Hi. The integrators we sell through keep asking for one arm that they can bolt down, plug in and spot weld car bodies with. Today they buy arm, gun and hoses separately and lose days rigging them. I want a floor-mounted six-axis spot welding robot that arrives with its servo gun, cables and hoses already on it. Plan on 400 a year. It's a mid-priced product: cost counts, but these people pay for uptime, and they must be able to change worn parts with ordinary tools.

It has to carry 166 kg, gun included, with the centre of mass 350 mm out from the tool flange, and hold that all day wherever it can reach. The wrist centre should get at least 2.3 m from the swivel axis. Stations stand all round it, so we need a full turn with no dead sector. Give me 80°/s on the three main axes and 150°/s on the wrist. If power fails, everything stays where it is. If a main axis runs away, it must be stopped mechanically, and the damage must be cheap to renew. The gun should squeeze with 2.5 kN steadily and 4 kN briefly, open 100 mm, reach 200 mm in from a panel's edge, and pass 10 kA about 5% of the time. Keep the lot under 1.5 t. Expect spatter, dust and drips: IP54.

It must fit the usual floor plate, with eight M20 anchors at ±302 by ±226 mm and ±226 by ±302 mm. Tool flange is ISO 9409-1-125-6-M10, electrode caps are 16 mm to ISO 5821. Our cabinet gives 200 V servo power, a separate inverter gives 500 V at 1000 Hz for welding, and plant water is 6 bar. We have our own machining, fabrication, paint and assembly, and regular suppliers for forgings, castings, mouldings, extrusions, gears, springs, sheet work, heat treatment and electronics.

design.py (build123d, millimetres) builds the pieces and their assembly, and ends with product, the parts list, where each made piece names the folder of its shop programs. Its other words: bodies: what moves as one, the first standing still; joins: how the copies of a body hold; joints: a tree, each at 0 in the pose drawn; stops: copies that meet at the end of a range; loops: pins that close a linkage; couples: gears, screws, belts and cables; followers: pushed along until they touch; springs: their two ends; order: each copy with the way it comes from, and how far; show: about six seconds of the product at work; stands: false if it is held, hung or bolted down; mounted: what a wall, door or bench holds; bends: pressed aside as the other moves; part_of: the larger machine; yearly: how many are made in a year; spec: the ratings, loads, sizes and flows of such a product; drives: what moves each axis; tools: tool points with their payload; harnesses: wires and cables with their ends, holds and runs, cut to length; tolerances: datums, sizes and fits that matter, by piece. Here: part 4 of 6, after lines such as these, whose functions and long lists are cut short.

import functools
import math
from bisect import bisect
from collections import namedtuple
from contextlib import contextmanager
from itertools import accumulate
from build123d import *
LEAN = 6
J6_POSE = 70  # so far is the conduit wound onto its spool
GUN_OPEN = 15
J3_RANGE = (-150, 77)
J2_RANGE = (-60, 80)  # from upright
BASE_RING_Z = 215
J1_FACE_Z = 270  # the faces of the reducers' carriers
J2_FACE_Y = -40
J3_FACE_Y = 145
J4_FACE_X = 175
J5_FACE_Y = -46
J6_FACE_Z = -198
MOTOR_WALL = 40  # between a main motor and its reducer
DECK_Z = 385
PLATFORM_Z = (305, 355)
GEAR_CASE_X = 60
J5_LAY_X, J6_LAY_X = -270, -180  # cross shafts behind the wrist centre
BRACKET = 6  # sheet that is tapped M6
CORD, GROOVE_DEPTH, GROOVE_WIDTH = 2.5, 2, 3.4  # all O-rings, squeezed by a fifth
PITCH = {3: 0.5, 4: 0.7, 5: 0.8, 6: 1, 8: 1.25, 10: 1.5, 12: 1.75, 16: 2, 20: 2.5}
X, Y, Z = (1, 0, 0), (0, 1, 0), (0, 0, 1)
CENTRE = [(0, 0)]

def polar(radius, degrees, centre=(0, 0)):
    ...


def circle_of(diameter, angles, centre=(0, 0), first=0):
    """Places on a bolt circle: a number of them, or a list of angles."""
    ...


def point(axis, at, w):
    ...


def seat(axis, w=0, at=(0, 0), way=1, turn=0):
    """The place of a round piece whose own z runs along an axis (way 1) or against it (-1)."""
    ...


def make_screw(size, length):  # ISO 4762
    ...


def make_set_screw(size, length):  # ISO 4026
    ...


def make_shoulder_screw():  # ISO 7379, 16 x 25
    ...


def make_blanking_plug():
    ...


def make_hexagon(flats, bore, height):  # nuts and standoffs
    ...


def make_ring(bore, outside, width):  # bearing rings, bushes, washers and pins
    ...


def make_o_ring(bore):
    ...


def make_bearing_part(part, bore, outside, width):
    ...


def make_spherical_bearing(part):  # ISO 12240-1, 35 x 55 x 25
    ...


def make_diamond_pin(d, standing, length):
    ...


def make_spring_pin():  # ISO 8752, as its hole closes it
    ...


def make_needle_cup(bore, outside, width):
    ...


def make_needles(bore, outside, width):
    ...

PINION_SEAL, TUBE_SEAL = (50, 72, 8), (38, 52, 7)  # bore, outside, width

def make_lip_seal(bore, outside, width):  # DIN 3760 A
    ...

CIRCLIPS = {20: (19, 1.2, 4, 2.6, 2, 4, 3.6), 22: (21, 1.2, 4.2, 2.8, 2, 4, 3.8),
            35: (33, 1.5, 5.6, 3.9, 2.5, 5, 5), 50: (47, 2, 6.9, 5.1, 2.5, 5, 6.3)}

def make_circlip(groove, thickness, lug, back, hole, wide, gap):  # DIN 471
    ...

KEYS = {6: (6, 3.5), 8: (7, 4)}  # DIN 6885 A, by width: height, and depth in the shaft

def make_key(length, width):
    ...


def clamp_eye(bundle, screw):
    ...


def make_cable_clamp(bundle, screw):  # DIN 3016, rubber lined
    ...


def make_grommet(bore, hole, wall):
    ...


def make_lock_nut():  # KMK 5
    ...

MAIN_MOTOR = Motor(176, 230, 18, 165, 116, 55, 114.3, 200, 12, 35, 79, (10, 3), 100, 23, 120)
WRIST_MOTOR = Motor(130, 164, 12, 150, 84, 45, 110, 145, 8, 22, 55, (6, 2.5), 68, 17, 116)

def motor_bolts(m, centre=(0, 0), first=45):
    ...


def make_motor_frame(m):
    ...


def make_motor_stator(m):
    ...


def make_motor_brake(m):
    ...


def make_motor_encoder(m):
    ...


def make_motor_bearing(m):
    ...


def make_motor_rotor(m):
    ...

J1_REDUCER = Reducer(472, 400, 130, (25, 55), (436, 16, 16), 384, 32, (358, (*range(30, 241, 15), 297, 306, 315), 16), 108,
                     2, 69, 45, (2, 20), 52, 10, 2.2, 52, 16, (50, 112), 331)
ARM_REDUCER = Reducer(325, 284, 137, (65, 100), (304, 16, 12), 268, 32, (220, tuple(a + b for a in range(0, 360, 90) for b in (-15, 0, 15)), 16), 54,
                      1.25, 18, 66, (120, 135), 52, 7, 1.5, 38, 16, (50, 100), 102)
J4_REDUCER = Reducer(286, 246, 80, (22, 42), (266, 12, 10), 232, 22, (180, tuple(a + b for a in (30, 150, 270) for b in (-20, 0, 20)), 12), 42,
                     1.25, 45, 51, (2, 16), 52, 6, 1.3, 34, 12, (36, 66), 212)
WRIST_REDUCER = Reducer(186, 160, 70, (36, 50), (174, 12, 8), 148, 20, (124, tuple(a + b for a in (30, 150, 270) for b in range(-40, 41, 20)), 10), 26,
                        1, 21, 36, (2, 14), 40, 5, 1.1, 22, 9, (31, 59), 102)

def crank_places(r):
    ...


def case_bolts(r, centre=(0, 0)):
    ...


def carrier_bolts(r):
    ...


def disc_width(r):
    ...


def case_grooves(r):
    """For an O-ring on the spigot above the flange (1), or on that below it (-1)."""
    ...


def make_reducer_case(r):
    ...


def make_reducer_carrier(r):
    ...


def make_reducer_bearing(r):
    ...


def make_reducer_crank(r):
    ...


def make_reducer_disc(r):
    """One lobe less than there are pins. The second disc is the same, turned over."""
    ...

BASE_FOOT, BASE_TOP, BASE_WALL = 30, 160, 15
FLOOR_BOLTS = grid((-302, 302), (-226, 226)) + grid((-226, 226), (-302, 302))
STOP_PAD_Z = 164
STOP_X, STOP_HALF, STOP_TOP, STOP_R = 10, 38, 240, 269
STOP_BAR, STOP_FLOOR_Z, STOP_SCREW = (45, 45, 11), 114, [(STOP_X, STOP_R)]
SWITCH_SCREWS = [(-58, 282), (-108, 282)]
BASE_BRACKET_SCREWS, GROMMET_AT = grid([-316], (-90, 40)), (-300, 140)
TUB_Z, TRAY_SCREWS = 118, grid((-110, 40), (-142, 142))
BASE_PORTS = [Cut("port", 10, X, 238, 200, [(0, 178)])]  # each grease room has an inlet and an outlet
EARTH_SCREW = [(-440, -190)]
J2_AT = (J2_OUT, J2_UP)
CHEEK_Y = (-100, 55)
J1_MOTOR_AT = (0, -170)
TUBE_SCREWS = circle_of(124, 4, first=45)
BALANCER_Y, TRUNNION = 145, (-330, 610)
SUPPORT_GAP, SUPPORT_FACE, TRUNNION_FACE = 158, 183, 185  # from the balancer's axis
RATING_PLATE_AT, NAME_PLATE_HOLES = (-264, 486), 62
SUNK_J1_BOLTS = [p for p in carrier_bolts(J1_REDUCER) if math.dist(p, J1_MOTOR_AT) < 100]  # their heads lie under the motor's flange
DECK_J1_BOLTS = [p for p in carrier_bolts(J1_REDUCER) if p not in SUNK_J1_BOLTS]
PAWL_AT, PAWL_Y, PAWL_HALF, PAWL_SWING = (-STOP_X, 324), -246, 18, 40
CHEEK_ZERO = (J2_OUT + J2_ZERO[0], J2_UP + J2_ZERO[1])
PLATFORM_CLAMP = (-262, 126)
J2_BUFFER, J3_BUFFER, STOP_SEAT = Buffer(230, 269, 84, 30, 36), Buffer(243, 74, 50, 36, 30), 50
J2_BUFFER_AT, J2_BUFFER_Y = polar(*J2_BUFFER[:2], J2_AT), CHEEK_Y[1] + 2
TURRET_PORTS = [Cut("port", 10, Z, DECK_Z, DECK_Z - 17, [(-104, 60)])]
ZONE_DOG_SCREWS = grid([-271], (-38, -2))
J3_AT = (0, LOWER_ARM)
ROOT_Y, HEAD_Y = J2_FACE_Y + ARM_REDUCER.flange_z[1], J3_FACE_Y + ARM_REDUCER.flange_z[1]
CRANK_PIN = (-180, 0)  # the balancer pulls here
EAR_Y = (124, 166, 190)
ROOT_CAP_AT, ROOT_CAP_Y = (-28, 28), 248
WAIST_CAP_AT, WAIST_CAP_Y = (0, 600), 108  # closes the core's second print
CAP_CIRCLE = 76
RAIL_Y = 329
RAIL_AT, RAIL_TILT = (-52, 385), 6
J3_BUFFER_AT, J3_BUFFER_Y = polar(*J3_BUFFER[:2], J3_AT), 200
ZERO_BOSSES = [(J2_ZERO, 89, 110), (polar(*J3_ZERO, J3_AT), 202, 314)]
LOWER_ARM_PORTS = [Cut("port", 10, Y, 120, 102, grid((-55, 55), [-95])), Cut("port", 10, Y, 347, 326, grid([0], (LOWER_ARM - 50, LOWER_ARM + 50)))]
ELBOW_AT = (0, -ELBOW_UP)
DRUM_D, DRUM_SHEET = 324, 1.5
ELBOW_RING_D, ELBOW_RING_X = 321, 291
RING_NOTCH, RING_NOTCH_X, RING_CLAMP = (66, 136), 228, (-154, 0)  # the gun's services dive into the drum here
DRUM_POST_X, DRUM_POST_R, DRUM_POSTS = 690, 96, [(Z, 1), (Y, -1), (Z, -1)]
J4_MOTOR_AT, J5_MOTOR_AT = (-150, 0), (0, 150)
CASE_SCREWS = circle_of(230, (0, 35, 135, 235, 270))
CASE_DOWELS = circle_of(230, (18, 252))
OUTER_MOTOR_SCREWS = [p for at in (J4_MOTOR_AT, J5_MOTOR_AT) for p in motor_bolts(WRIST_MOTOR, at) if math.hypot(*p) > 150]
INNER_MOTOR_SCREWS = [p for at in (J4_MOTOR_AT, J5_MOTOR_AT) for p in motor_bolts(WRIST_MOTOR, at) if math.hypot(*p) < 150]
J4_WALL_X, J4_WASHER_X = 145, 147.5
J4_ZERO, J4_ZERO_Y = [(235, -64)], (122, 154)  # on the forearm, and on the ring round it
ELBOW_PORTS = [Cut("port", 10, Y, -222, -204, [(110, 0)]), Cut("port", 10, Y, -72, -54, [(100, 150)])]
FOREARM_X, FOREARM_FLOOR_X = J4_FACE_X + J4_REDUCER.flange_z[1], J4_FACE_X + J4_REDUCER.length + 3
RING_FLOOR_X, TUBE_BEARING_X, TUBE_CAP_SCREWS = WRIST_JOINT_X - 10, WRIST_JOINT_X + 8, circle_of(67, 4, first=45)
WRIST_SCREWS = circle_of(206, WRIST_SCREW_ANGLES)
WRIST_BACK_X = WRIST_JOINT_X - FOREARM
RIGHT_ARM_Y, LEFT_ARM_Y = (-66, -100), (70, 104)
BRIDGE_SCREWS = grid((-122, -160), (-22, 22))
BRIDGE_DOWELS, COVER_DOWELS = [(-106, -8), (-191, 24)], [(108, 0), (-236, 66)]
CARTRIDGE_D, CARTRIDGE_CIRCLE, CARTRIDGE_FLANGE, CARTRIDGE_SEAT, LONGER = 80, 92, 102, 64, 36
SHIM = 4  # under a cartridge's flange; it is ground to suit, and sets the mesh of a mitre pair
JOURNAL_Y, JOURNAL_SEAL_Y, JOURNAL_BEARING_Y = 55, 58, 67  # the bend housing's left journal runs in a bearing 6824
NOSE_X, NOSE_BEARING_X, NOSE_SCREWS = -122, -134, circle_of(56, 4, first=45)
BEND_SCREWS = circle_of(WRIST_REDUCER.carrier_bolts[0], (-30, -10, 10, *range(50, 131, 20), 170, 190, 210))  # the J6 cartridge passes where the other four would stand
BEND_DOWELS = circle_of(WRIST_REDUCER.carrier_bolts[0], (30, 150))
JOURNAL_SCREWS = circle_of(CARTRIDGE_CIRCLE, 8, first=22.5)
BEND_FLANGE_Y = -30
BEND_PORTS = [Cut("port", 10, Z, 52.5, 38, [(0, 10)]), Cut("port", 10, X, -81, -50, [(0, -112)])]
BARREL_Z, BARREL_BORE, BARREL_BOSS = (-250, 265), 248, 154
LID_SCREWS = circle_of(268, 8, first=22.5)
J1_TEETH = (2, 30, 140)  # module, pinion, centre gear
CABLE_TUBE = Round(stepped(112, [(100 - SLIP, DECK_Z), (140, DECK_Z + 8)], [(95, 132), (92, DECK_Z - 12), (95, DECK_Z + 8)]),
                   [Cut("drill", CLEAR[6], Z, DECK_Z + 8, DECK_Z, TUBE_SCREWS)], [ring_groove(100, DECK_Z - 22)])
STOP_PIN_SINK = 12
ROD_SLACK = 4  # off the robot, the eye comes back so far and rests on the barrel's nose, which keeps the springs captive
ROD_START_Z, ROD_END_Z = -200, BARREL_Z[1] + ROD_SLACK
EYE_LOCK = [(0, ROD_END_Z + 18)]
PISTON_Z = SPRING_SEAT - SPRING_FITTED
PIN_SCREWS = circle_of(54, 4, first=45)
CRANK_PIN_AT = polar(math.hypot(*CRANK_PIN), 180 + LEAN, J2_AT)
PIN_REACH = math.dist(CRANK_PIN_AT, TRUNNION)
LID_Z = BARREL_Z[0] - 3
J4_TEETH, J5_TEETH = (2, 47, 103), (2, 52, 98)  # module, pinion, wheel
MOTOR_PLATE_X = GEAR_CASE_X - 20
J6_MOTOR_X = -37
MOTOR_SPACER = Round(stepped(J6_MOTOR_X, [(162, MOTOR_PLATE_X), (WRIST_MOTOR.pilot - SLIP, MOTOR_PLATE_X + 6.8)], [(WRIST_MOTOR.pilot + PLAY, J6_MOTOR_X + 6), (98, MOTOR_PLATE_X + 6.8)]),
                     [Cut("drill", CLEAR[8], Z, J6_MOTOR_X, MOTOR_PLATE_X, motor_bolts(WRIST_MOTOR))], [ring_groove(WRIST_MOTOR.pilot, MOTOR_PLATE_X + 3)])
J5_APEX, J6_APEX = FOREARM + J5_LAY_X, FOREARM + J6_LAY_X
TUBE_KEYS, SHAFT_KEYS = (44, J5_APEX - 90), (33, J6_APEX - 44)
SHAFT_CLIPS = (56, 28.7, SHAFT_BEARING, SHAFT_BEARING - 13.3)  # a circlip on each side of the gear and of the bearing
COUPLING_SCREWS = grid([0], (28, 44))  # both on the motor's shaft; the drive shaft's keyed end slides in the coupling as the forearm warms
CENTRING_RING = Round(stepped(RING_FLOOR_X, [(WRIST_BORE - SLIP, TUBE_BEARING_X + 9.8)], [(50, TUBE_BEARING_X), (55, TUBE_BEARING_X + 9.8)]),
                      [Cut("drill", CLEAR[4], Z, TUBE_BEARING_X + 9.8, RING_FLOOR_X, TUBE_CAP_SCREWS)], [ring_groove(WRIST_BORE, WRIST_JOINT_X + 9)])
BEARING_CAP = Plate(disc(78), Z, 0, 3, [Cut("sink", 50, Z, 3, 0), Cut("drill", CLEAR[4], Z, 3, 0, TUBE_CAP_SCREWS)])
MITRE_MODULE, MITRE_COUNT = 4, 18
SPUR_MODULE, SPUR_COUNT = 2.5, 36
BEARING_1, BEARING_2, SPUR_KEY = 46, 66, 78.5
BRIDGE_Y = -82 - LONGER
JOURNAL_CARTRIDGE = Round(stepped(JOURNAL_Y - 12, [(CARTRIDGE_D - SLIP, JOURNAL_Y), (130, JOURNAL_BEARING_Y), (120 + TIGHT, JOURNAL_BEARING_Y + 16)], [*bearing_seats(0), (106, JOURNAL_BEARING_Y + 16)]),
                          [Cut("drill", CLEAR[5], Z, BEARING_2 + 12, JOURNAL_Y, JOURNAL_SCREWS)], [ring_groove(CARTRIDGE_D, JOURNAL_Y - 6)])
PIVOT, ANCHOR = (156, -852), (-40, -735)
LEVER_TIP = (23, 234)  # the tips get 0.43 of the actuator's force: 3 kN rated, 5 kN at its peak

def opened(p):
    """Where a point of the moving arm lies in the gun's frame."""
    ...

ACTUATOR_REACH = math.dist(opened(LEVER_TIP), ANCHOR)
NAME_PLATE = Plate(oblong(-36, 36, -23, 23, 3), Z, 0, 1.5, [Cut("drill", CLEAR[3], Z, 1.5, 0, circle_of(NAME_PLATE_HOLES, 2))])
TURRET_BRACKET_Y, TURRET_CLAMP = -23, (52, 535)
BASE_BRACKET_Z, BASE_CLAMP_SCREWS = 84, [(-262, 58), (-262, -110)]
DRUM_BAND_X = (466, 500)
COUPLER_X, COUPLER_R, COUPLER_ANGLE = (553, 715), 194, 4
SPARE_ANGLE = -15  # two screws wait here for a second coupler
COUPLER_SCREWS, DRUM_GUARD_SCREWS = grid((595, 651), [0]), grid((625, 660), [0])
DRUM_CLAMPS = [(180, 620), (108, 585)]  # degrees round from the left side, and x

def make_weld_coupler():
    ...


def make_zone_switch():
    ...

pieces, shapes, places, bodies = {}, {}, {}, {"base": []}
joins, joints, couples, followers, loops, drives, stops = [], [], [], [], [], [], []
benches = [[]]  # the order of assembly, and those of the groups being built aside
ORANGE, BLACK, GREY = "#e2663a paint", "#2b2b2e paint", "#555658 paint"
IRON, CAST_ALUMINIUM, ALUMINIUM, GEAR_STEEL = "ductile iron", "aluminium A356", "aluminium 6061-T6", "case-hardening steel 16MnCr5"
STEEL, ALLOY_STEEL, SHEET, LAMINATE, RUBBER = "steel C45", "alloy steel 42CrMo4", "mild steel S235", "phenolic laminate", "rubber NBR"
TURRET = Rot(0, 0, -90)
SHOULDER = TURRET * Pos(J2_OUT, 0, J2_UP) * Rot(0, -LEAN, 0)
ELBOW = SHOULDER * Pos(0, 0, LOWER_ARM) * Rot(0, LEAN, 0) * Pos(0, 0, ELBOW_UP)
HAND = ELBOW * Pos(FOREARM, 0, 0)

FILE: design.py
JAW = HAND * Pos(PIVOT[0], 0, PIVOT[1]) * Rot(0, -GUN_OPEN, 0)
RAIL = SHOULDER * Pos(RAIL_AT[0], RAIL_Y + BRACKET, RAIL_AT[1]) * Rot(0, -RAIL_TILT, 0)


def aimed(frame, start, toward, y=0):
    """A place in a side view, with its z toward another point."""
    return frame * Pos(start[0], y, start[1]) * Rot(0, math.degrees(math.atan2(toward[0] - start[0], toward[1] - start[1])), 0)


BALANCER = aimed(TURRET, TRUNNION, CRANK_PIN_AT, BALANCER_Y)
ACTUATOR = aimed(HAND, ANCHOR, opened(LEVER_TIP)) * Pos(0, 0, ACTUATOR_REACH)
UP, DOWN, AHEAD, BEHIND, LEFT, RIGHT = Z, (0, 0, -1), X, (-1, 0, 0), Y, (0, -1, 0)


def spot(frame, at=(0, 0, 0)):
    return [round(v, 4) for v in (frame * Pos(*at)).position]


def heading(frame, way=UP):
    return [round(v, 6) for v in ((frame * Pos(*way)).position - frame.position).normalized()]


def lift(frame, by):
    return frame * Pos(0, 0, by)


def made(name, material, finish, **more):
    folder = name.lower().replace(" ", "_")
    pieces[name], shapes[name] = {"folder": folder, "material": material, "finish": finish, **more}, globals()["make_" + folder]
    return name


def bought(name, what, maker, *sizes, **more):
    pieces[name], shapes[name] = {"bought": what, **more}, functools.partial(maker, *sizes)
    return name


def threads(size, axis, start, end, at=CENTRE, male=False, pitch=None):
    return [{"male": male, "d": size, "pitch": pitch or PITCH[size], "from": point(axis, p, start), "to": point(axis, p, end)} for p in at]


def place(name, body, where):
    places.setdefault(name, []).append(where)
    bodies.setdefault(body, []).append(f"{name}-{len(places[name])}")
    return bodies[body][-1]


def step(names, frame, way=UP, travel=400, aside=None):
    """The copies come in along one way; they may be brought to its start from aside."""
    if aside:
        way_in = {"path": [[v * travel for v in heading(frame, way)], [v * 300 for v in heading(frame, aside)]]}
    else:
        way_in = {"from": heading(frame, way), "travel": travel}
    benches[-1].append({"put": names, **way_in} if benches[-1] else {"put": names})


def put(name, body, where, way=UP, travel=400, aside=None):
    step([place(name, body, where)], where, way, travel, aside)
    return bodies[body][-1]


@contextmanager
def group(name, frame, way=UP, travel=400):
    benches.append([])
    yield
    steps = benches.pop()
    benches[-1].append({"group": name, "steps": steps})
    step(["@" + name], frame, way, travel)


def copies(name):
    shape = shapes[name]()
    return [where * shape for where in places[name]]


def screws(size, length, body, frame, axis, w, at=CENTRE, way=1, name="Screw", aside=None):
    """Cap screws of class 12.9 whose heads bear at w and point along the axis (way 1) or against it. Their thread lock also seals through holes."""
    piece = bought(f"{name} M{size}x{length}", f"ISO4762 M{size}x{length}" + " with thread lock" * (name == "Screw"), make_screw, size, length, finish="blackened steel")
    names = [place(piece, body, frame * seat(axis, w, p, way)) for p in at]
    step(names, frame, tuple(way * a for a in axis), length + (8 if aside else 2), aside)
    return names


WASHERS = {10: ("ISO 7089", 10.5, 20, 2), 12: ("ISO 7089", 13, 24, 2.5), 16: ("ISO 7092", 17, 28, 2.5)}


def washered_screws(size, length, body, frame, axis, w, at, way=1, aside=None):
    """On aluminium, hardened washers keep the pressure under the heads to 240 MPa: M10 at 45 kN, M12 at 65 and M16 at 90."""
    standard, *sizes = WASHERS[size]
    piece = bought(f"Hard washer M{size}", f"washer {standard} M{size}, 300 HV", make_ring, *sizes, material=STEEL, finish="blackened steel")
    step([place(piece, body, frame * seat(axis, w, p, way)) for p in at], frame, tuple(way * a for a in axis), 20, aside)
    screws(size, length, body, frame, axis, w + way * sizes[2], at, way, aside=aside)


def locating_pins(body, frame, axis, face, at, seat_in):
    """A round and a diamond pin, standing 10 out of a face that looks against the axis."""
    pins = bought("Dowel 6x20", "ISO2338 6x20", make_ring, 0, 6, 20), bought("Diamond pin 6x20", "diamond locating pin 6 x 20, hardened", make_diamond_pin, 6, 10, 20, material="steel", finish="ground steel")
    between = Vector(point(axis, at[1], 0)) - Vector(point(axis, at[0], 0))
    for pin, p in zip(pins, at):
        joins.append([put(pin, body, frame * Plane(point(axis, p, face - 10), between, axis).location, DOWN, 30), seat_in, "press"])


def blanking_plug(body, seat_in, where):
    piece = bought("Blanking plug", "ribbed blanking plug for a 10 mm hole", make_blanking_plug, material="LDPE", finish="black plastic")
    joins.append([put(piece, body, where, travel=20), seat_in, "press"])


def name_plate(body, where):
    put(made("Name plate", "stainless steel 304", "stainless steel"), body, where, travel=40)
    screws(3, 6, body, where, Z, NAME_PLATE.end, circle_of(NAME_PLATE_HOLES, 2))


def set_screws(size, length, body, frame, axis, tip, at, way):
    piece = bought(f"Set screw M{size}x{length}", f"ISO4026 M{size}x{length} with thread lock", make_set_screw, size, length, finish="blackened steel")
    step([place(piece, body, frame * seat(axis, tip + way * length, p, way)) for p in at], frame * seat(axis, way=way), travel=length + 10)


def hinge(name, on, moves, where, **more):
    joints.append({"name": name, "type": "hinge", "on": on, "moves": moves, "at": spot(where), "axis": heading(where), **more})


def geared(body, on, where, drive, ratio, between, ends=None, **more):
    hinge(body, on, body, where, **({"range": ends} if ends else {}))
    couples.append({"follows": body, "drive": drive, "ratio": ratio, "between": between, **more})


def meshed(where, count, mate, mate_count, mitre=False):
    """The place of a gear, turned about its axis into mesh with one that is there."""
    def tooth_phase(own, other, teeth):
        toward = (own.inverse() * lift(other, 100 * mitre)).position
        return math.degrees(math.atan2(toward.Y, toward.X)) * teeth
    hand = 1 if mitre else round(Vector(heading(where)).dot(Vector(heading(mate))))
    return where * Rot(0, 0, (tooth_phase(where, mate, count) + hand * tooth_phase(mate, where, mate_count) - 180) % 360 / count)


BALL_BEARINGS = {"6824": (120, 150, 16), "6910": (50, 72, 12), "6907": (35, 55, 10), "6005": (25, 47, 12), "6004": (20, 42, 12), "60/22": (22, 44, 12),
                 "6805": (25, 37, 7), "6804": (20, 32, 7)}
BEARING_SUFFIX = {"6907": "-2RS", "60/22": "-2RS", "6005": "/C4", "6004": "/C4"}  # a pressed outer ring takes 0.02 from the C4 clearance


def bearing(code, inner_body, outer_body, where, way=UP, travel=200, ball_body=None):
    """Gives its inner and its outer ring."""
    sizes = BALL_BEARINGS[code]
    what = f"deep groove ball bearing {code}{BEARING_SUFFIX.get(code, '')}, {sizes[0]} x {sizes[1]} x {sizes[2]}"
    names = [place(bought(f"Bearing {code.replace('/', '.')} {part}", what, make_bearing_part, part, *sizes, material="bearing steel", finish="ground steel"), body, where)
             for part, body in (("inner ring", inner_body), ("outer ring", outer_body), ("balls", ball_body or outer_body))]
    step(names, where, way, travel)
    return names[:2]


def needle_bearing(bore, outside, width, body, seat_in, where, way=UP):
    code = f"HK{bore}{width}"
    names = [place(bought(f"Needle bearing {code} {part}", f"drawn cup needle bearing {code}", maker, bore, outside, width, material="bearing steel", finish="ground steel"), body, where)
             for part, maker in (("cup", make_needle_cup), ("needles", make_needles))]
    step(names, where, way, 260)
    joins.append([names[0], seat_in, "press"])


def spherical_bearing(pin_body, body, seat_in, where):
    what = "spherical plain bearing GE35 UK-2RS, 35 x 55 x 25, sealed, PTFE fabric lined, needs no grease, 210 kN"
    names = [place(bought(f"Spherical bearing {part}", what, make_spherical_bearing, part, material="bearing steel", finish="ground steel"), on, where)
             for part, on in (("inner ring", pin_body), ("outer ring", body))]
    step(names, where, travel=60)
    joins.append([names[1], seat_in, "press"])


def lip_seal(bore, outside, width, body, seat_in, where, way=UP):
    """Its back lies at `where`, and its lip points along that place's z, towards the grease."""
    piece = bought(f"Lip seal {bore}x{outside}", f"rotary shaft seal {bore} x {outside} x {width}, type A, fkm", make_lip_seal, bore, outside, width, material="rubber", finish="black rubber")
    joins.append([put(piece, body, where, way), seat_in, "press"])


def o_ring(bore, body, where, way=UP):
    put(bought(f"O-ring {bore}", f"ORING {bore}x{CORD} nbr", make_o_ring, bore, material=RUBBER, finish="black rubber"), body, where, way, 300)

def spigot_ring(groove, body, frame, way=UP):
    floor, start, end = groove
    o_ring(floor, body, lift(frame, (start + end) / 2), way)


def grease_plugs(ports, body, frame):
    piece = bought("Grease plug", "taper screw plug DIN906 M10x1, steel, hexagon socket 5, with thread sealant", make_set_screw, 10, 8, material=SHEET, finish="blackened steel",
                   threads=threads(10, Z, 0, -8, male=True, pitch=1))
    for port in ports:
        way = 1 if port.start > port.end else -1
        for at in port.at:
            put(piece, body, frame * seat(port.axis, port.start - way, at, way), travel=12)


def key(length, shaft, body, where, width=6):
    height, depth = KEYS[width]
    piece = bought(f"Key {width}x{height}x{length}", f"parallel key DIN6885 A {width} x {height} x {length}, steel C45", make_key, length, width, material=STEEL, finish="steel")
    return put(piece, body, where * seat(X, shaft / 2 - depth, (0, length / 2), turn=90), UP, 8)


def circlip(shaft, slot, body, on, where, way=UP, travel=30):
    groove, thickness = CIRCLIPS[shaft][:2]
    piece = bought(f"Circlip {shaft}", f"shaft circlip DIN 471 {shaft} x {thickness}, groove {groove} x {slot}", make_circlip, *CIRCLIPS[shaft],
                   material="spring steel", finish="blackened steel")
    joins.append([put(piece, body, where, way, travel), on, "snap"])


ARM_BUNDLE, WRIST_BUNDLE, GUN_BUNDLE, CONDUIT_BUNDLE, WELD_LOOP, WELD_CABLE = 32, 24, 36, 42, 29, 17


def clamp_seat(screw_at, up, toward_eye):
    return Plane(screw_at, toward_eye, up).location


def cable_clamp(bundle, body, where, screw=6, way=UP):
    """Gives a hold for the wiring."""
    piece = bought(f"Cable clamp {bundle} M{screw}", f"rubber-lined cable clamp DIN 3016, {bundle} x 20", make_cable_clamp, bundle, screw, material="steel", finish="zinc steel", grams=bundle)
    return {"by": put(piece, body, where, way, 160), "at": spot(where, clamp_eye(bundle, screw)), "along": heading(where, Y)}


def screwed_clamp(bundle, body, where, thread=BRACKET):
    hold = cable_clamp(bundle, body, where)
    screws(6, 2 + thread, body, where, Z, 2)
    return hold


MOTOR_NAMES = {MAIN_MOTOR: ("Main motor", "AC servo motor 200 V 5.5 kW, 26 N m rated, 72 N m peak, 3000 rpm at most, 24 V brake 50 N m, absolute encoder, shaft seal", (5500, 8500, 2000, 200, 150, 6500)),
               WRIST_MOTOR: ("Wrist motor", "AC servo motor 200 V 2.2 kW, 10.5 N m rated, 31 N m peak, 4000 rpm at most, 24 V brake 16 N m, absolute encoder, shaft seal", (2200, 3900, 900, 120, 70, 2300))}


def motor(m, body, rotor_body, where, rotor_at, bearing_body=None):
    """Gives its frame and its rotor."""
    name, what, grams = MOTOR_NAMES[m]
    parts = [("frame", make_motor_frame, BLACK, body, [where]), ("stator", make_motor_stator, "copper", body, [lift(where, 46 - m.body)]),
             ("brake", make_motor_brake, "zinc steel", body, [lift(where, 14 - m.body)]), ("encoder", make_motor_encoder, "green plastic", body, [lift(where, 20 - m.body - m.cap_length)]),
             ("bearing", make_motor_bearing, "ground steel", bearing_body or body, [lift(where, -18), lift(where, -m.body)]), ("rotor", make_motor_rotor, "steel", rotor_body, [rotor_at])]
    names = [place(bought(f"{name} {part}", what, maker, m, material="steel", finish=finish, grams=weight), on, at)
             for (part, maker, finish, on, ats), weight in zip(parts, grams) for at in ats]
    pieces[f"{name} rotor"]["threads"] = threads(8, Z, m.shaft_length, m.shaft_length - 24)
    step(names, where)
    o_ring(m.ring, body, lift(where, -GROOVE_DEPTH / 2))
    return [names[0], names[-1]]


def pinion(name, body, where, end, screw, washer=True):
    copy = put(made(name, GEAR_STEEL, "steel"), body, where)
    if washer:
        put(made("End washer", SHEET, "zinc steel"), body, lift(where, end))
    else:
        put(bought("Sealing washer", "flat sealing ring DIN 7603 8 x 12 x 1, copper, for M8", make_ring, 8.2, 12, 1, material="copper", finish="copper"), body, lift(where, end))
    screws(8, screw, body, where, Z, end + (3 if washer else 1))
    return copy


# Each is of the series and size named, but with flange, bolt circles and ratio to the robot maker's order
REDUCER_NAMES = {J1_REDUCER: ("J1 reducer", "hollow cycloidal reducer, size RV-400C, 3920 N m rated"), ARM_REDUCER: ("Arm reducer", "cycloidal reducer, size RV-500N, 4900 N m rated"),
                 J4_REDUCER: ("J4 reducer", "hollow cycloidal reducer, size RV-155C, 1470 N m rated"),  # its bearings take 7.0 kN m of tilt, 14.1 for a moment
                 WRIST_REDUCER: ("Wrist reducer", "cycloidal reducer, size RV-100N, 1000 N m rated")}


def reducer(r, joint, where, carrier_body, case_body, sign, way, turn=0):
    """sign: how the case turns about the unit's z as the joint rises; turn: how far it has turned. Gives the first crank and its place."""
    (name, what), axis = REDUCER_NAMES[r], next(j for j in joints if j["name"] == joint)

    def part(kind, maker, body, at, finish="ground steel", **more):
        return place(bought(f"{name} {kind}", what, maker, r, material="steel", finish=finish, **more), body, at)
    names = [part("case", make_reducer_case, case_body, where * Rot(0, 0, turn), ORANGE),
             part("carrier", make_reducer_carrier, carrier_body, where, threads=threads(r.carrier_bolts[2], Z, 0, 3 - r.cap_length, carrier_bolts(r))),
             *[part("main bearing", make_reducer_bearing, case_body, lift(where, z)) for z in (2 - r.discs_z[0], -r.discs_z[1] - 1.9 - r.bearing)]]
    crank_ats = [where * Pos(*p) * Rot(0, 0, turn * r.pins) for p in crank_places(r)]
    cranks = [part("crank gear", make_reducer_crank, f"{joint} crank {k}", at) for k, at in enumerate(crank_ats, 1)]
    discs = []
    for k, (side, z) in enumerate(((1, -r.discs_z[0] - disc_width(r) / 2), (-1, disc_width(r) / 2 - r.discs_z[1])), 1):
        discs.append(part("cycloid disc", make_reducer_disc, f"{joint} disc {k}", where * Pos(*polar(side * r.throw, turn * r.pins), z) * Rot(0, 90 - 90 * side, 0)))
    for k, (crank, at) in enumerate(zip(cranks, crank_ats), 1):
        if k > 1:
            geared(f"{joint} crank {k}", carrier_body, lift(at, -r.length / 2), f"{joint} crank 1", 1, [crank, discs[0]], unit=True)
        else:
            geared(f"{joint} crank 1", carrier_body, lift(at, -r.length / 2), joint, sign * r.pins, [discs[0], names[0]] if axis["moves"] == case_body else [crank, names[1]], unit=True)
    for k, (cycloid, side) in enumerate(zip(discs, (1, -1)), 1):
        geared(f"{joint} disc {k}", f"{joint} crank 1", crank_ats[0] * Pos(side * r.throw, 0, -sum(r.discs_z) / 2 + side * disc_width(r) / 2), f"{joint} crank 1", -1, [cycloid, cranks[0]],
               sorted(-sign * r.pins * end for end in axis["range"]), unit=True)
    if r is J1_REDUCER:
        names.append(place(bought("J1 reducer centre bearing", what, make_ring, 120.04, 150, 16, material="steel", finish="ground steel"), carrier_body, lift(where, -39)))
    with group(f"{joint} reducer", where, way):
        step(names + cranks + discs, where)
        spigot_ring(case_grooves(r)[-way[2]], case_body, where, UP if way == DOWN else DOWN)
        o_ring(r.ring, carrier_body, lift(where, -GROOVE_DEPTH / 2))
    return cranks[0], crank_ats[0]


def arm_drive(joint, body, face, crank, crank_at, speed):
    """Carrier screws, motor and pinion of J2 or J3; face is the place of the reducer."""
    (washered_screws if body == "elbow" else screws)(16, 65, body, face, Z, MOTOR_WALL, carrier_bolts(ARM_REDUCER))
    where = lift(face, MOTOR_WALL) * Rot(180, 0, 0)
    rotor_at = meshed(where, ARM_REDUCER.sun, crank_at, ARM_REDUCER.crank)
    with group(f"{joint} motor", where, DOWN, 300):
        by = motor(MAIN_MOTOR, body, f"{joint} rotor", where * Rot(0, 0, MOTOR_TURN[joint]), rotor_at)
        sun = pinion("Arm pinion", f"{joint} rotor", rotor_at, 176, 120, washer=False)
    screws(12, 45, body, where, Z, -MAIN_MOTOR.flange, motor_bolts(MAIN_MOTOR), -1)
    geared(f"{joint} rotor", body, where, f"{joint} crank 1", ARM_REDUCER.crank / ARM_REDUCER.sun, [sun, crank])
    drives.append({"joint": joint, "by": by, "rated": 4200, "peak": 11600, "speed": speed, "brake": True})


def hard_stop(joint, buffer, screw, body, where):
    pin = put(made(f"{joint} stop pin", ALLOY_STEEL, "blackened steel"), body, where, travel=100)
    screws(8, screw, body, where, Z, buffer.height - STOP_PIN_SINK)
    sleeve = bought(f"{joint} buffer", f"urethane tube {buffer.outside} x {buffer.pin - 1}, 95 Shore A, {buffer.height} long", make_ring, buffer.pin - 1, buffer.outside, buffer.height,
                    material="polyurethane", finish="black rubber")
    joins.append([put(sleeve, body, where, travel=60), pin, "press"])


NUT_M6 = bought("Nut M6", "ISO4032 M6", make_hexagon, 10, 6, 5.2, finish="blackened steel")
MOTOR_TURN = {"J1": 90, "J2": 0, "J3": 180, "J4": 0, "J5": 90, "J6": 180}  # sets the way that the sockets face

# ---------------------------------------------------------------- base and J1
base = put(made("Base", IRON, ORANGE), "base", TURRET)
grease_plugs(BASE_PORTS, "base", TURRET)
put(bought("Earth washer", "serrated lock washer DIN 6798 A 8.4", make_ring, 8.4, 15, 0.8, material="spring steel", finish="zinc steel"), "base", TURRET * Pos(*EARTH_SCREW[0], BASE_TOP - 1.5))
screws(8, 12, "base", TURRET, Z, BASE_TOP - 0.7, EARTH_SCREW, name="Earth screw")
put(made("Cable tray", SHEET, "zinc steel"), "base", TURRET, DOWN)
screws(6, 8, "base", TURRET, Z, TUB_Z - 2, TRAY_SCREWS, -1)
with group("base clamps", TURRET, DOWN):
    put(made("Base bracket", SHEET, BLACK), "base", TURRET)
    base_clamps = [screwed_clamp(bundle, "base", TURRET * clamp_seat((*at, BASE_BRACKET_Z), DOWN, toward))
                   for bundle, at, toward in zip((ARM_BUNDLE, GUN_BUNDLE), BASE_CLAMP_SCREWS, (RIGHT, LEFT))]
screws(6, 25, "base", TURRET, Z, BASE_TOP, BASE_BRACKET_SCREWS)
grommet = put(bought("Grommet", "split cable grommet 20 x 4", make_grommet, 4, 20.2, BASE_WALL, material="rubber", finish="black rubber"), "base", TURRET * Pos(*GROMMET_AT, BASE_TOP))
joins.append([grommet, base, "press"])
FLOOR_SCREW = bought("Floor screw", "anchor screw M20 x 60, class 12.9", make_screw, 20, BASE_FOOT - 2, material="steel", finish="blackened steel", hosted=True,
                     threads=threads(20, Z, -8, 2 - BASE_FOOT, male=True))
step([place(FLOOR_SCREW, "base", TURRET * Pos(*at, BASE_FOOT - 2)) for at in FLOOR_BOLTS], TURRET)
lip_seal(100, 120, 12, "base", base, lift(TURRET, 122))
hinge("J1", "base", "turret", lift(TURRET, BASE_RING_Z), range=[-180, 180])
crank, crank_at = reducer(J1_REDUCER, "J1", lift(TURRET, J1_FACE_Z), "turret", "base", -1, UP)
screws(16, 55, "base", TURRET, Z, J1_FACE_Z - J1_REDUCER.flange_z[0], case_bolts(J1_REDUCER))
stop_block = put(made("Stop block", "structural steel S355", "blackened steel"), "base", TURRET)
screws(10, 130, "base", TURRET, Z, STOP_TOP - 11, STOP_SCREW)
j1_buffer = put(made("J1 buffer", RUBBER, "black rubber"), "base", TURRET)
joins.append([j1_buffer, stop_block, "press"])
zone_switch = put(bought("Zone switch", "inductive limit switch 24 V, 8 mm range, M12 socket", make_zone_switch, material="zinc", finish=GREY, grams=250), "base", TURRET)
screws(6, 35, "base", TURRET, Z, STOP_PAD_Z + 26, SWITCH_SCREWS)
centre_at = meshed(TURRET, J1_REDUCER.sun, crank_at, J1_REDUCER.crank)
centre_gear = put(made("Centre gear", GEAR_STEEL, "steel"), "J1 centre gear", centre_at)
geared("J1 centre gear", "turret", lift(TURRET, 290), "J1 crank 1", -J1_REDUCER.crank / J1_REDUCER.sun, [centre_gear, crank])
joins.append([bearing("6824", "J1 centre gear", "turret", lift(TURRET, 320))[0], centre_gear, "press"])
with group("turret", TURRET):
    turret = put(made("Turret", IRON, ORANGE), "turret", TURRET)
    pawl = put(made("Stop pawl", STEEL, "blackened steel"), "stop pawl", TURRET * Pos(*point(Y, PAWL_AT, 0)), RIGHT)
    put(bought("Shoulder screw", "shoulder screw ISO 7379 16 x 25, M12, with thread lock", make_shoulder_screw, material="steel", finish="blackened steel",
               threads=threads(12, Z, 0, -18, male=True)), "turret", TURRET * seat(Y, PAWL_Y, PAWL_AT, -1))
    blanking_plug("turret", turret, TURRET * seat(Y, CHEEK_Y[1], CHEEK_ZERO))
    name_plate("turret", TURRET * seat(Y, BALANCER_Y + SUPPORT_FACE, RATING_PLATE_AT))
    put(made("Zone dog", SHEET, BLACK), "turret", TURRET, DOWN)
    screws(6, 12, "turret", TURRET, Z, PLATFORM_Z[0] - 3, ZONE_DOG_SCREWS, -1)
screws(16, 140, "turret", TURRET, Z, DECK_Z, DECK_J1_BOLTS)
screws(16, 120, "turret", TURRET, Z, DECK_Z - 20, SUNK_J1_BOLTS)
hinge("stop pawl", "turret", "stop pawl", TURRET * seat(Y, PAWL_Y - 12, PAWL_AT), range=[-PAWL_SWING, PAWL_SWING])
followers.append({"joint": "stop pawl", "between": [pawl, j1_buffer], "pushed": True})
stops += [{"joint": "stop pawl", "at": side * PAWL_SWING, "between": [pawl, turret]} for side in (1, -1)]
with group("cable tube", TURRET):
    cable_tube = put(made("Cable tube", SHEET, "zinc steel"), "turret", TURRET)
    for z, way in ((112, DOWN), (DECK_Z - 12, UP)):
        joins.append([put(made("Bell mouth", "acetal (POM)", "white plastic"), "turret", lift(TURRET, z), way), cable_tube, "press"])
    spigot_ring(CABLE_TUBE.grooves[0], "turret", TURRET, DOWN)
screws(6, 20, "turret", TURRET, Z, DECK_Z + 8, TUBE_SCREWS[:2])
with group("turret clamp", TURRET):
    put(made("Turret bracket", SHEET, BLACK), "turret", TURRET)
    turret_clamp = screwed_clamp(ARM_BUNDLE, "turret", TURRET * clamp_seat(point(Y, TURRET_CLAMP, TURRET_BRACKET_Y), LEFT, BEHIND))
screws(6, 25, "turret", TURRET, Z, DECK_Z + 8 + BRACKET, TUBE_SCREWS[2:])
platform_clamp = screwed_clamp(GUN_BUNDLE, "turret", TURRET * clamp_seat((*PLATFORM_CLAMP, PLATFORM_Z[1]), UP, (3, 4, 0)), 10)
where = TURRET * seat(Z, DECK_Z, J1_MOTOR_AT, -1)
rotor_at = meshed(where, J1_TEETH[1], centre_at, J1_TEETH[2])
with group("J1 motor", where, DOWN):
    by = motor(MAIN_MOTOR, "turret", "J1 rotor", where * Rot(0, 0, MOTOR_TURN["J1"]), rotor_at)
    sun = pinion("J1 pinion", "J1 rotor", rotor_at, 95, 35)
screws(12, 40, "turret", where, Z, -MAIN_MOTOR.flange, motor_bolts(MAIN_MOTOR), -1)
geared("J1 rotor", "turret", where, "J1 centre gear", J1_TEETH[2] / J1_TEETH[1], [sun, centre_gear])
drives.append({"joint": "J1", "by": by, "rated": 3500, "peak": 9600, "speed": 110, "brake": True})
grease_plugs(TURRET_PORTS, "turret", TURRET)

# ---------------------------------------------------------------- lower arm and J2
J2_FACE, J3_FACE = TURRET * seat(Y, J2_FACE_Y, J2_AT, -1), ELBOW * seat(Y, J3_FACE_Y, ELBOW_AT, -1, 45)
hinge("J2", "turret", "lower arm", SHOULDER * seat(Y, ROOT_Y), range=[LEAN + end for end in J2_RANGE])
hinge("J3", "lower arm", "elbow", SHOULDER * seat(Y, HEAD_Y, J3_AT), range=list(J3_RANGE))
lip_seal(*PINION_SEAL, "turret", turret, TURRET * seat(Y, J2_FACE_Y - PINION_SEAL[2], J2_AT))
hard_stop("J2", J2_BUFFER, 80, "turret", TURRET * seat(Y, J2_BUFFER_Y, J2_BUFFER_AT))
with group("lower arm", SHOULDER, LEFT):
    lower_arm = put(made("Lower arm", IRON, ORANGE), "lower arm", SHOULDER)
    grease_plugs(LOWER_ARM_PORTS, "lower arm", SHOULDER)
    for at, _, y in ZERO_BOSSES:
        blanking_plug("lower arm", lower_arm, SHOULDER * seat(Y, y - 2, at))
    hard_stop("J3", J3_BUFFER, 90, "lower arm", SHOULDER * seat(Y, J3_BUFFER_Y, J3_BUFFER_AT, -1))
    j2_crank = reducer(ARM_REDUCER, "J2", J2_FACE, "turret", "lower arm", -1, UP, LEAN)
    screws(12, 55, "lower arm", SHOULDER, Y, J2_FACE_Y + ARM_REDUCER.flange_z[0], case_bolts(ARM_REDUCER), -1)
    j3_crank = reducer(ARM_REDUCER, "J3", J3_FACE, "elbow", "lower arm", 1, UP, LEAN)
    screws(12, 55, "lower arm", SHOULDER, Y, J3_FACE_Y + ARM_REDUCER.flange_z[0], case_bolts(ARM_REDUCER, J3_AT), -1)
    for where in (SHOULDER * seat(Y, ROOT_CAP_Y, ROOT_CAP_AT), SHOULDER * seat(Y, WAIST_CAP_Y, WAIST_CAP_AT, -1)):
        put(made("Core cap", SHEET, BLACK), "lower arm", where)
        screws(5, 10, "lower arm", where, Z, 3, circle_of(CAP_CIRCLE, 4))
arm_drive("J2", "turret", J2_FACE, *j2_crank, 90)

# ---------------------------------------------------------------- balancer
# A press with a hollow ram pushes the disc in against the springs, and the nut goes on through the ram.
# A slotted packing under the eye holds the rod out for its pin, and is pulled once the arm leans.
with group("balancer", TURRET, BEHIND, 800):
    barrel = put(made("Balancer barrel", IRON, ORANGE), "balancer", BALANCER)
    for side in (1, -1):
        spherical_bearing("turret", "balancer", barrel, BALANCER * seat(Y, side * (BARREL_BOSS - 10), way=side))
    joins.append([put(bought("Rod bush", "wrapped bush 40 x 44 x 50, PTFE lined", make_ring, 40, 44.08, 50, material="bronze", finish="bronze"), "balancer", lift(BALANCER, BARREL_Z[1] - 50)), barrel, "press"])
    with group("balancer rod", BALANCER, travel=600):
        rod_threads = threads(20, Z, ROD_START_Z - 45, ROD_START_Z - 6, male=True) + threads(20, Z, ROD_END_Z + 32, ROD_END_Z + 6, male=True)
        put(made("Balancer rod", ALLOY_STEEL, "chrome", threads=rod_threads), "balancer rod", BALANCER)
        rod_eye = put(made("Rod eye", STEEL, "blackened steel", threads=threads(20, Z, ROD_END_Z, ROD_END_Z + 37)), "balancer rod", BALANCER)
        set_screws(8, 10, "balancer rod", BALANCER, Y, 10, EYE_LOCK, 1)
        spherical_bearing("lower arm", "balancer rod", rod_eye, BALANCER * seat(Y, 0, (0, PIN_REACH)))
    springs = [put(made(f"{name} spring", "spring steel", BLACK), "balancer", lift(BALANCER, PISTON_Z), DOWN, 500) for name in ("Outer", "Middle", "Inner")]
    put(made("Spring disc", ALLOY_STEEL, "blackened steel"), "balancer rod", BALANCER, DOWN)
    put(bought("Nut M20", "ISO7040 M20", make_hexagon, 30, 20, 24, finish="zinc steel"), "balancer rod", BALANCER * seat(Z, ROD_START_Z - 20, way=-1))
    put(made("Balancer lid", SHEET, ORANGE), "balancer", BALANCER, DOWN)
    screws(8, 16, "balancer", BALANCER, Z, LID_Z, LID_SCREWS, -1)
for side in (1, -1):
    where = TURRET * seat(Y, BALANCER_Y + side * TRUNNION_FACE, TRUNNION, side)
    put(made("Trunnion pin", ALLOY_STEEL, "blackened steel"), "turret", where, travel=60)
    screws(6, 20, "turret", where, Z, 8, PIN_SCREWS)
where = SHOULDER * seat(Y, EAR_Y[2], CRANK_PIN)
put(made("Crank pin", ALLOY_STEEL, "blackened steel"), "lower arm", where)
screws(6, 20, "lower arm", where, Z, 8, PIN_SCREWS)
hinge("balancer swing", "turret", "balancer", BALANCER * seat(Y), range=[-25, 25])
joints.append({"name": "balancer stroke", "type": "slide", "on": "balancer", "moves": "balancer rod", "at": spot(BALANCER, (0, 0, 240)), "axis": heading(BALANCER), "range": [-ROD_SLACK, 215]})
loops.append({"between": ["balancer rod", "lower arm"], "at": spot(BALANCER, (0, 0, PIN_REACH)), "axis": heading(TURRET, LEFT)})

# ---------------------------------------------------------------- elbow, J3 and the J4 sun
J4_LINE, J4_FACE = ELBOW * seat(X), ELBOW * seat(X, J4_FACE_X, way=-1, turn=180)
sun_at = meshed(J4_LINE, J4_REDUCER.sun, J4_FACE * Pos(*crank_places(J4_REDUCER)[0]), J4_REDUCER.crank)
with group("elbow", ELBOW, RIGHT):
    elbow = put(made("Elbow housing", CAST_ALUMINIUM, ORANGE), "elbow", ELBOW)
    lip_seal(*PINION_SEAL, "elbow", elbow, ELBOW * seat(Y, J3_FACE_Y - PINION_SEAL[2], ELBOW_AT))
    for x, way in ((159, UP), (135, DOWN)):
        joins.append([bearing("6910", "J4 sun", "elbow", lift(J4_LINE, x), way)[1], elbow, "press"])
    grease_plugs(ELBOW_PORTS, "elbow", ELBOW)
    blanking_plug("elbow", elbow, ELBOW * seat(Y, J4_ZERO_Y[1], J4_ZERO[0]))
    j4_sun = put(made("J4 sun gear", GEAR_STEEL, "steel"), "J4 sun", sun_at)
arm_drive("J3", "elbow", J3_FACE, *j3_crank, 94)

# ---------------------------------------------------------------- forearm with its two shafts
J5_FACE, J6_FACE = HAND * seat(Y, J5_FACE_Y), HAND * seat(Z, J6_FACE_Z, way=-1)
WRIST_RATIO = 1 + WRIST_REDUCER.pins * WRIST_REDUCER.crank / WRIST_REDUCER.sun


def spur_train(first, side, xs):
    train = [first]
    for x in xs:
        train.append(meshed(HAND * seat(Y, 0, (x, 0), side), SPUR_COUNT, train[-1], SPUR_COUNT))
    return train[1:]


def mitred(where, mate):
    return meshed(where, MITRE_COUNT, mate, MITRE_COUNT, mitre=True)


j5_input_at = meshed(J5_FACE, WRIST_REDUCER.sun, J5_FACE * Pos(*crank_places(WRIST_REDUCER)[0]), WRIST_REDUCER.crank)
j6_input_at = meshed(HAND * seat(Z, way=-1), WRIST_REDUCER.sun, J6_FACE * Pos(*crank_places(WRIST_REDUCER)[0]), WRIST_REDUCER.crank)
cross_at = mitred(HAND * seat(Y), j6_input_at)
*j5_idler_ats, j5_lay_at = spur_train(j5_input_at, -1, (-90, -180, J5_LAY_X))
j6_idler_at, j6_lay_at = spur_train(cross_at, 1, (-90, J6_LAY_X))
tube_at, shaft_at = mitred(ELBOW * seat(X, J5_APEX, way=-1), j5_lay_at), mitred(ELBOW * seat(X, J6_APEX, way=-1), j6_lay_at)

hinge("J4", "elbow", "forearm", lift(J4_LINE, FOREARM_X), range=[-210, 210])
with group("forearm", J4_LINE):
    forearm = put(made("Forearm", CAST_ALUMINIUM, ORANGE), "forearm", ELBOW)
    lip_seal(*TUBE_SEAL, "forearm", forearm, ELBOW * seat(X, FOREARM_FLOOR_X + TUBE_SEAL[2], way=-1))
    crank, _ = reducer(J4_REDUCER, "J4", J4_FACE, "elbow", "forearm", -1, UP)
    screws(10, 40, "forearm", ELBOW, X, J4_FACE_X + J4_REDUCER.flange_z[0], case_bolts(J4_REDUCER), -1)
washered_screws(12, 45, "elbow", ELBOW, X, J4_WASHER_X, carrier_bolts(J4_REDUCER), -1)
geared("J4 sun", "elbow", lift(J4_LINE, 150), "J4 crank 1", J4_REDUCER.crank / J4_REDUCER.sun, [j4_sun, crank])
key(20, 50, "J4 sun", lift(sun_at, 111))
j4_wheel = put(made("J4 gear wheel", GEAR_STEEL, "steel"), "J4 sun", sun_at, DOWN)
circlip(50, 2.15, "J4 sun", j4_sun, lift(sun_at, 105), DOWN)


def drum_wall_clamp(bundle, body, hole, inside, toward_eye):
    angle, x = hole
    frame = ELBOW * Rot(angle - 90, 0, 0) * Pos(x, 0, DRUM_D / 2)
    where = frame * (clamp_seat((0, 0, -DRUM_SHEET - 0.33), DOWN, toward_eye) if inside else clamp_seat((0, 0, 0), UP, toward_eye))
    hold = cable_clamp(bundle, body, where, way=AHEAD if inside else UP)
    screws(6, 12, body, frame, Z, 0) if inside else screws(6, 12, body, frame, Z, -DRUM_SHEET - 0.08, way=-1, aside=BEHIND)
    put(NUT_M6, body, lift(where, 2), travel=10, aside=BEHIND)
    return hold


ring_clamp = screwed_clamp(GUN_BUNDLE, "elbow", ELBOW * clamp_seat(point(X, RING_CLAMP, ELBOW_RING_X), AHEAD, LEFT), 10)
COUPLER = ELBOW * Rot(COUPLER_ANGLE, 0, 0)
with group("cable drum", ELBOW, AHEAD, 650):
    drum = put(made("Cable drum", "steel DC01", ORANGE), "forearm", ELBOW)
    coupler = put(bought("Weld coupler", "in-line weld power connector pair, 3 x 135 A, on a foot", make_weld_coupler, material="aluminium", finish="#6b665c metal", grams=900,
                         threads=threads(6, Y, DRUM_D / 2, DRUM_D / 2 + 12, COUPLER_SCREWS)), "forearm", COUPLER, LEFT)
    screws(6, 12, "forearm", COUPLER, Y, DRUM_D / 2 - DRUM_SHEET - 0.08, COUPLER_SCREWS, -1, aside=AHEAD)
    put(made("Drum guard", SHEET, BLACK), "forearm", ELBOW)
    screws(6, 10, "forearm", ELBOW, Z, DRUM_D / 2 - DRUM_SHEET - 0.08, DRUM_GUARD_SCREWS, -1, aside=AHEAD)
    step([place(NUT_M6, "forearm", ELBOW * Pos(*at, DRUM_D / 2 + 3)) for at in DRUM_GUARD_SCREWS], ELBOW)
    SPARE = ELBOW * Rot(SPARE_ANGLE, 0, 0)
    screws(6, 8, "forearm", SPARE, Y, DRUM_D / 2, COUPLER_SCREWS)
    step([place(NUT_M6, "forearm", SPARE * seat(Y, DRUM_D / 2 - DRUM_SHEET - 0.1, at, -1)) for at in COUPLER_SCREWS], SPARE, RIGHT, 20, AHEAD)
    drum_clamps = [drum_wall_clamp(GUN_BUNDLE, "forearm", DRUM_CLAMPS[0], True, AHEAD), drum_wall_clamp(WELD_CABLE, "forearm", DRUM_CLAMPS[1], False, (-1, -1, 0))]
# The drum goes on off centre, so that its inner clamp passes the wrist flange.
benches[-1][-1] = {"put": ["@cable drum"], "path": [[v * length for v in heading(ELBOW, way)] for way, length in ((AHEAD, 100), (RIGHT, 8), (AHEAD, 550))]}
for axis, side in DRUM_POSTS:
    put(made("Drum post", ALUMINIUM, "aluminium"), "forearm", ELBOW * seat(axis, 0, (DRUM_POST_X, 0), side), AHEAD, 98, aside=UP)
    screws(8, 80, "forearm", ELBOW, axis, side * DRUM_D / 2, [(DRUM_POST_X, 0)], side)
band = put(bought("Drum band", "endless rubber band 34 x 4, free bore 310", make_ring, DRUM_D - 0.4, DRUM_D + 8, DRUM_BAND_X[1] - DRUM_BAND_X[0], material="rubber", finish="black rubber"),
           "forearm", lift(J4_LINE, DRUM_BAND_X[0]), travel=450)
joins.append([band, drum, "press"])
put(made("Centring ring", STEEL, "steel"), "forearm", J4_LINE)
spigot_ring(CENTRING_RING.grooves[0], "forearm", J4_LINE)
with group("drive tube", J4_LINE, travel=1100):
    tube = put(made("Drive tube", STEEL, "steel"), "J5 tube", tube_at)
    needle_bearing(22, 28, 12, "J5 tube", tube, lift(tube_at, 25), DOWN)
    needle_bearing(22, 28, 12, "J5 tube", tube, lift(tube_at, J5_APEX - 62))
    bearing("6907", "J5 tube", "forearm", lift(J4_LINE, TUBE_BEARING_X))
where = lift(J4_LINE, TUBE_BEARING_X + BALL_BEARINGS["6907"][2])
put(made("Bearing cap", SHEET, "blackened steel"), "forearm", where)
screws(4, 40, "forearm", where, Z, BEARING_CAP.end, TUBE_CAP_SCREWS)
key(20, 35, "J5 tube", lift(tube_at, TUBE_KEYS[0]))
j5_mitre = put(made("J5 mitre gear", GEAR_STEEL, "steel"), "J5 tube", tube_at, DOWN)
circlip(35, 1.6, "J5 tube", tube, lift(tube_at, 28.5), DOWN)
with group("drive shaft", J4_LINE, travel=1100):
    drive_shaft = put(made("Drive shaft", "hardened shaft steel", "ground steel"), "J6 shaft", shaft_at)
    circlip(22, 1.3, "J6 shaft", drive_shaft, lift(shaft_at, SHAFT_CLIPS[0]), DOWN, 130)
    key(20, 22, "J6 shaft", lift(shaft_at, SHAFT_KEYS[0]))
    j6_mitre = put(made("J6 mitre gear", GEAR_STEEL, "steel"), "J6 shaft", shaft_at, DOWN)
    circlip(22, 1.3, "J6 shaft", drive_shaft, lift(shaft_at, SHAFT_CLIPS[1] + 0.1), DOWN, 100)
    circlip(22, 1.3, "J6 shaft", drive_shaft, lift(shaft_at, SHAFT_CLIPS[2]), DOWN)

# ---------------------------------------------------------------- gear case and the three wrist motors
j5_wheel_at = lift(tube_at, J5_APEX) * Rot(180, 0, 0)
key(20, 35, "J5 tube", lift(tube_at, TUBE_KEYS[1]))
j5_wheel = put(made("J5 gear wheel", GEAR_STEEL, "steel"), "J5 tube", j5_wheel_at, DOWN)
joins.append([bearing("6907", "J5 tube", "elbow", lift(J4_LINE, GEAR_CASE_X - 10), DOWN)[0], tube, "press"])

locating_pins("elbow", ELBOW, X, GEAR_CASE_X, CASE_DOWELS, elbow)
put(made("Gear case gasket", RUBBER, "black rubber"), "elbow", ELBOW, BEHIND)
put(made("Motor plate", ALUMINIUM, ORANGE), "elbow", ELBOW, BEHIND)
screws(6, 35, "elbow", ELBOW, X, MOTOR_PLATE_X, CASE_SCREWS, -1)
j6_rotor_at = lift(shaft_at, J6_APEX - J6_MOTOR_X) * Rot(180, 0, 0)
key(20, 22, "J6 shaft", lift(shaft_at, SHAFT_KEYS[1]))
with group("motor spacer", J4_LINE, DOWN):
    put(made("Motor spacer", ALUMINIUM, ORANGE), "elbow", J4_LINE)
    spigot_ring(MOTOR_SPACER.grooves[0], "elbow", J4_LINE)
wrist_motors = {}
with group("J6 motor", J4_LINE, DOWN):
    wrist_motors["J6"] = motor(WRIST_MOTOR, "elbow", "J6 shaft", ELBOW * seat(X, J6_MOTOR_X, turn=MOTOR_TURN["J6"]), j6_rotor_at)
    put(made("Coupling", STEEL, "blackened steel"), "J6 shaft", j6_rotor_at)
    set_screws(6, 8, "J6 shaft", j6_rotor_at, X, -11, COUPLING_SCREWS, -1)
screws(8, 100, "elbow", ELBOW, X, J6_MOTOR_X - WRIST_MOTOR.flange, motor_bolts(WRIST_MOTOR), -1)
# The wrist is a differential. Where a shaft turns with two axes, the rolling parts of its bearing carry the first axis's share
for joint, (_, small, large), at, wheel_at, end, screw, bearings_on in (("J4", J4_TEETH, J4_MOTOR_AT, sun_at, 86, 50, None),
                                                                        ("J5", J5_TEETH, J5_MOTOR_AT, j5_wheel_at, 56, 20, "J5 rotor bearings")):
    where = ELBOW * seat(X, MOTOR_PLATE_X, at, turn=MOTOR_TURN[joint])
    rotor_at = meshed(where, small, wheel_at, large)
    with group(f"{joint} motor", where, DOWN):
        wrist_motors[joint] = motor(WRIST_MOTOR, "elbow", f"{joint} rotor", where, rotor_at, bearings_on)
        sun = pinion(f"{joint} pinion", f"{joint} rotor", rotor_at, end, screw)
    if bearings_on:
        geared(bearings_on, "elbow", where, "J4", -large / small, [sun, j5_wheel])
        geared("J5 rotor", bearings_on, where, "J5 tube", large / small, [sun, j5_wheel])
    else:
        geared("J4 rotor", "elbow", where, "J4 sun", -large / small, [sun, j4_wheel])
screws(8, 50, "elbow", ELBOW, X, MOTOR_PLATE_X - WRIST_MOTOR.flange, OUTER_MOTOR_SCREWS, -1)
screws(8, 25, "elbow", ELBOW, X, MOTOR_PLATE_X - WRIST_MOTOR.flange, INNER_MOTOR_SCREWS, -1)
drives += [{"joint": "J4", "by": wrist_motors["J4"], "rated": 1080, "peak": 2900, "speed": 180, "brake": True},
           {"joint": "J5", "by": wrist_motors["J5"], "rated": 1000, "peak": 2500, "speed": 170, "brake": True, "with": "J4"},
           {"joint": "J6", "by": wrist_motors["J6"], "rated": 550, "peak": 1500, "speed": 260, "brake": True, "with": "J5"}]  # and with J4


# ---------------------------------------------------------------- wrist
def mitre_cartridge(kind, shaft, body, on, where, shaft_place, spur=True):
    """A mitre shaft in two ball bearings. Its lock nut clamps spur gear, inner rings and their spacer. Gives the shaft and its spur gear."""
    longer, rolling, gear = LONGER * (kind == "Long"), "J6 lay balls" if body == "J6 lay shaft" else None, None
    nut_z = longer + (100 if spur else BEARING_2 + 12)
    if kind != "Journal":
        put(made("Mesh shim", SHEET, "ground steel"), on, lift(where, CARTRIDGE_SEAT + longer))
    with group(f"{body} cartridge", where, travel=220):
        sleeve = put(made(f"{kind} cartridge", STEEL, "steel"), on, where)
        joins.append([bearing("6005", body, on, lift(where, BEARING_1), DOWN, ball_body=rolling)[1], sleeve, "press"])
        copy = put(made(shaft, GEAR_STEEL, "steel", threads=threads(25, Z, nut_z + (9 if spur else 10), nut_z + 0.5, male=True, pitch=1.5)), body, shaft_place, DOWN)
        put(made("Long spacer" if longer else "Short spacer", STEEL, "steel"), body, where)
        joins.append([bearing("6005", body, on, lift(where, BEARING_2 + longer), ball_body=rolling)[1], sleeve, "press"])
        if kind == "Journal":  # the others lie wholly in the grease
            spigot_ring(JOURNAL_CARTRIDGE.grooves[0], on, where, DOWN)
            joins.append([bearing("6824", on, "forearm", lift(where, JOURNAL_BEARING_Y))[0], sleeve, "press"])  # its outer ring floats; the reducer locates J5
    if kind == "Journal":
        screws(5, 35, on, where, Z, BEARING_2 + 12, JOURNAL_SCREWS)
    else:
        screws(5, 20, on, where, Z, CARTRIDGE_SEAT + SHIM + longer + 8, circle_of(CARTRIDGE_CIRCLE, 4, first=45))
    if spur:
        key(20, 25, body, lift(shaft_place, SPUR_KEY + longer), 8)
        gear = put(made("Spur gear", GEAR_STEEL, "steel"), body, lift(shaft_place, longer))
    put(bought("Lock nut", "bearing lock nut KMK 5, M25 x 1.5, with locking insert", make_lock_nut, material="steel", finish="steel", threads=threads(25, Z, 0, 9, pitch=1.5)),
        body, lift(shaft_place, nut_z))
    return copy, gear


def idler(body, where, seat_in, ball_body=None):
    with group(body, where):
        gear = put(made("Idler gear", GEAR_STEEL, "steel"), body, where)
        joins.append([bearing("6004", "forearm", body, lift(where, 87), ball_body=ball_body)[1], gear, "press"])
        pin = put(made("Idler pin", STEEL, "steel"), "forearm", where, DOWN)
        circlip(20, 1.3, "forearm", pin, lift(where, 99))
    joins.append([pin, seat_in, "press"])
    return gear


hinge("J5", "forearm", "bend", lift(J5_FACE, -40), range=[-90 - 120, -90 + 120])
hinge("J6", "bend", "gun", lift(J6_FACE, -40), range=[-205 - J6_POSE, 205 - J6_POSE])
wrist_body = put(made("Wrist body", CAST_ALUMINIUM, ORANGE), "forearm", HAND, AHEAD)
for side in (1, -1):
    washered_screws(10, 40, "forearm", HAND, X, WRIST_BACK_X + 14, [p for p in WRIST_SCREWS if p[1] * side > 0], aside=(0, 0, side))
bearing("60/22", "J6 shaft", "forearm", HAND * seat(X, NOSE_BEARING_X), ball_body="J6 shaft balls")
circlip(22, 1.3, "J6 shaft", drive_shaft, lift(shaft_at, SHAFT_CLIPS[3] + 0.1), DOWN)
put(made("Nose cap", ALUMINIUM, BLACK), "forearm", HAND * seat(X))
screws(4, 16, "forearm", HAND, X, NOSE_X + 8, NOSE_SCREWS)
bend_housing = put(made("Bend housing", IRON, ORANGE), "bend", HAND, DOWN)
grease_plugs(BEND_PORTS, "bend", HAND)
j5_crank, _ = reducer(WRIST_REDUCER, "J5", J5_FACE, "bend", "forearm", -1, DOWN)
screws(8, 30, "forearm", HAND, Y, J5_FACE_Y - WRIST_REDUCER.flange_z[1], case_bolts(WRIST_REDUCER), -1)
screws(10, 30, "bend", HAND, Y, BEND_FLANGE_Y - 1, BEND_SCREWS)
spring_pin = bought("Spring pin 10x24", "heavy slotted spring pin ISO 8752 10 x 24, 35 kN in single shear", make_spring_pin, material="spring steel", finish="blackened steel")
for at in BEND_DOWELS:
    joins.append([put(spring_pin, "bend", HAND * seat(Y, J5_FACE_Y - 12, at), travel=40), bend_housing, "press"])
lip_seal(130, 150, 7.5, "forearm", wrist_body, HAND * seat(Y, JOURNAL_SEAL_Y))
j6_input, _ = mitre_cartridge("Long", "J6 input gear shaft", "J6 input", "bend", HAND * seat(Z, way=-1), j6_input_at, spur=False)
cross_shaft, cross_gear = mitre_cartridge("Journal", "Short mitre gear shaft", "J6 cross shaft", "bend", HAND * seat(Y), cross_at)
j6_lay, j6_lay_gear = mitre_cartridge("Short", "Short mitre gear shaft", "J6 lay shaft", "forearm", HAND * seat(Y, 0, (J6_LAY_X, 0)), j6_lay_at)
j5_lay, j5_lay_gear = mitre_cartridge("Long", "Long mitre gear shaft", "J5 lay shaft", "forearm", HAND * seat(Y, 0, (J5_LAY_X, 0), -1), j5_lay_at)
j6_idler = idler("J6 idler", j6_idler_at, wrist_body, "J6 idler balls")
bearing("6805", "J5 input", "bend", lift(J5_FACE, -WRIST_REDUCER.length), DOWN)
j5_input = put(made("J5 input gear", GEAR_STEEL, "steel"), "J5 input", j5_input_at, DOWN)
joins.append([bearing("6804", "J5 input", "forearm", lift(J5_FACE, -100), DOWN)[0], j5_input, "press"])
for pair in (BRIDGE_DOWELS, COVER_DOWELS):
    locating_pins("forearm", HAND, Y, RIGHT_ARM_Y[1], pair, wrist_body)
bridge = put(made("Idler bridge", STEEL, "steel"), "forearm", HAND, RIGHT)
screws(6, 25, "forearm", HAND, Y, BRIDGE_Y + 7, BRIDGE_SCREWS, -1)
j5_idlers = [idler(f"J5 idler {k}", lift(at, LONGER), bridge) for k, at in enumerate(j5_idler_ats, 1)]
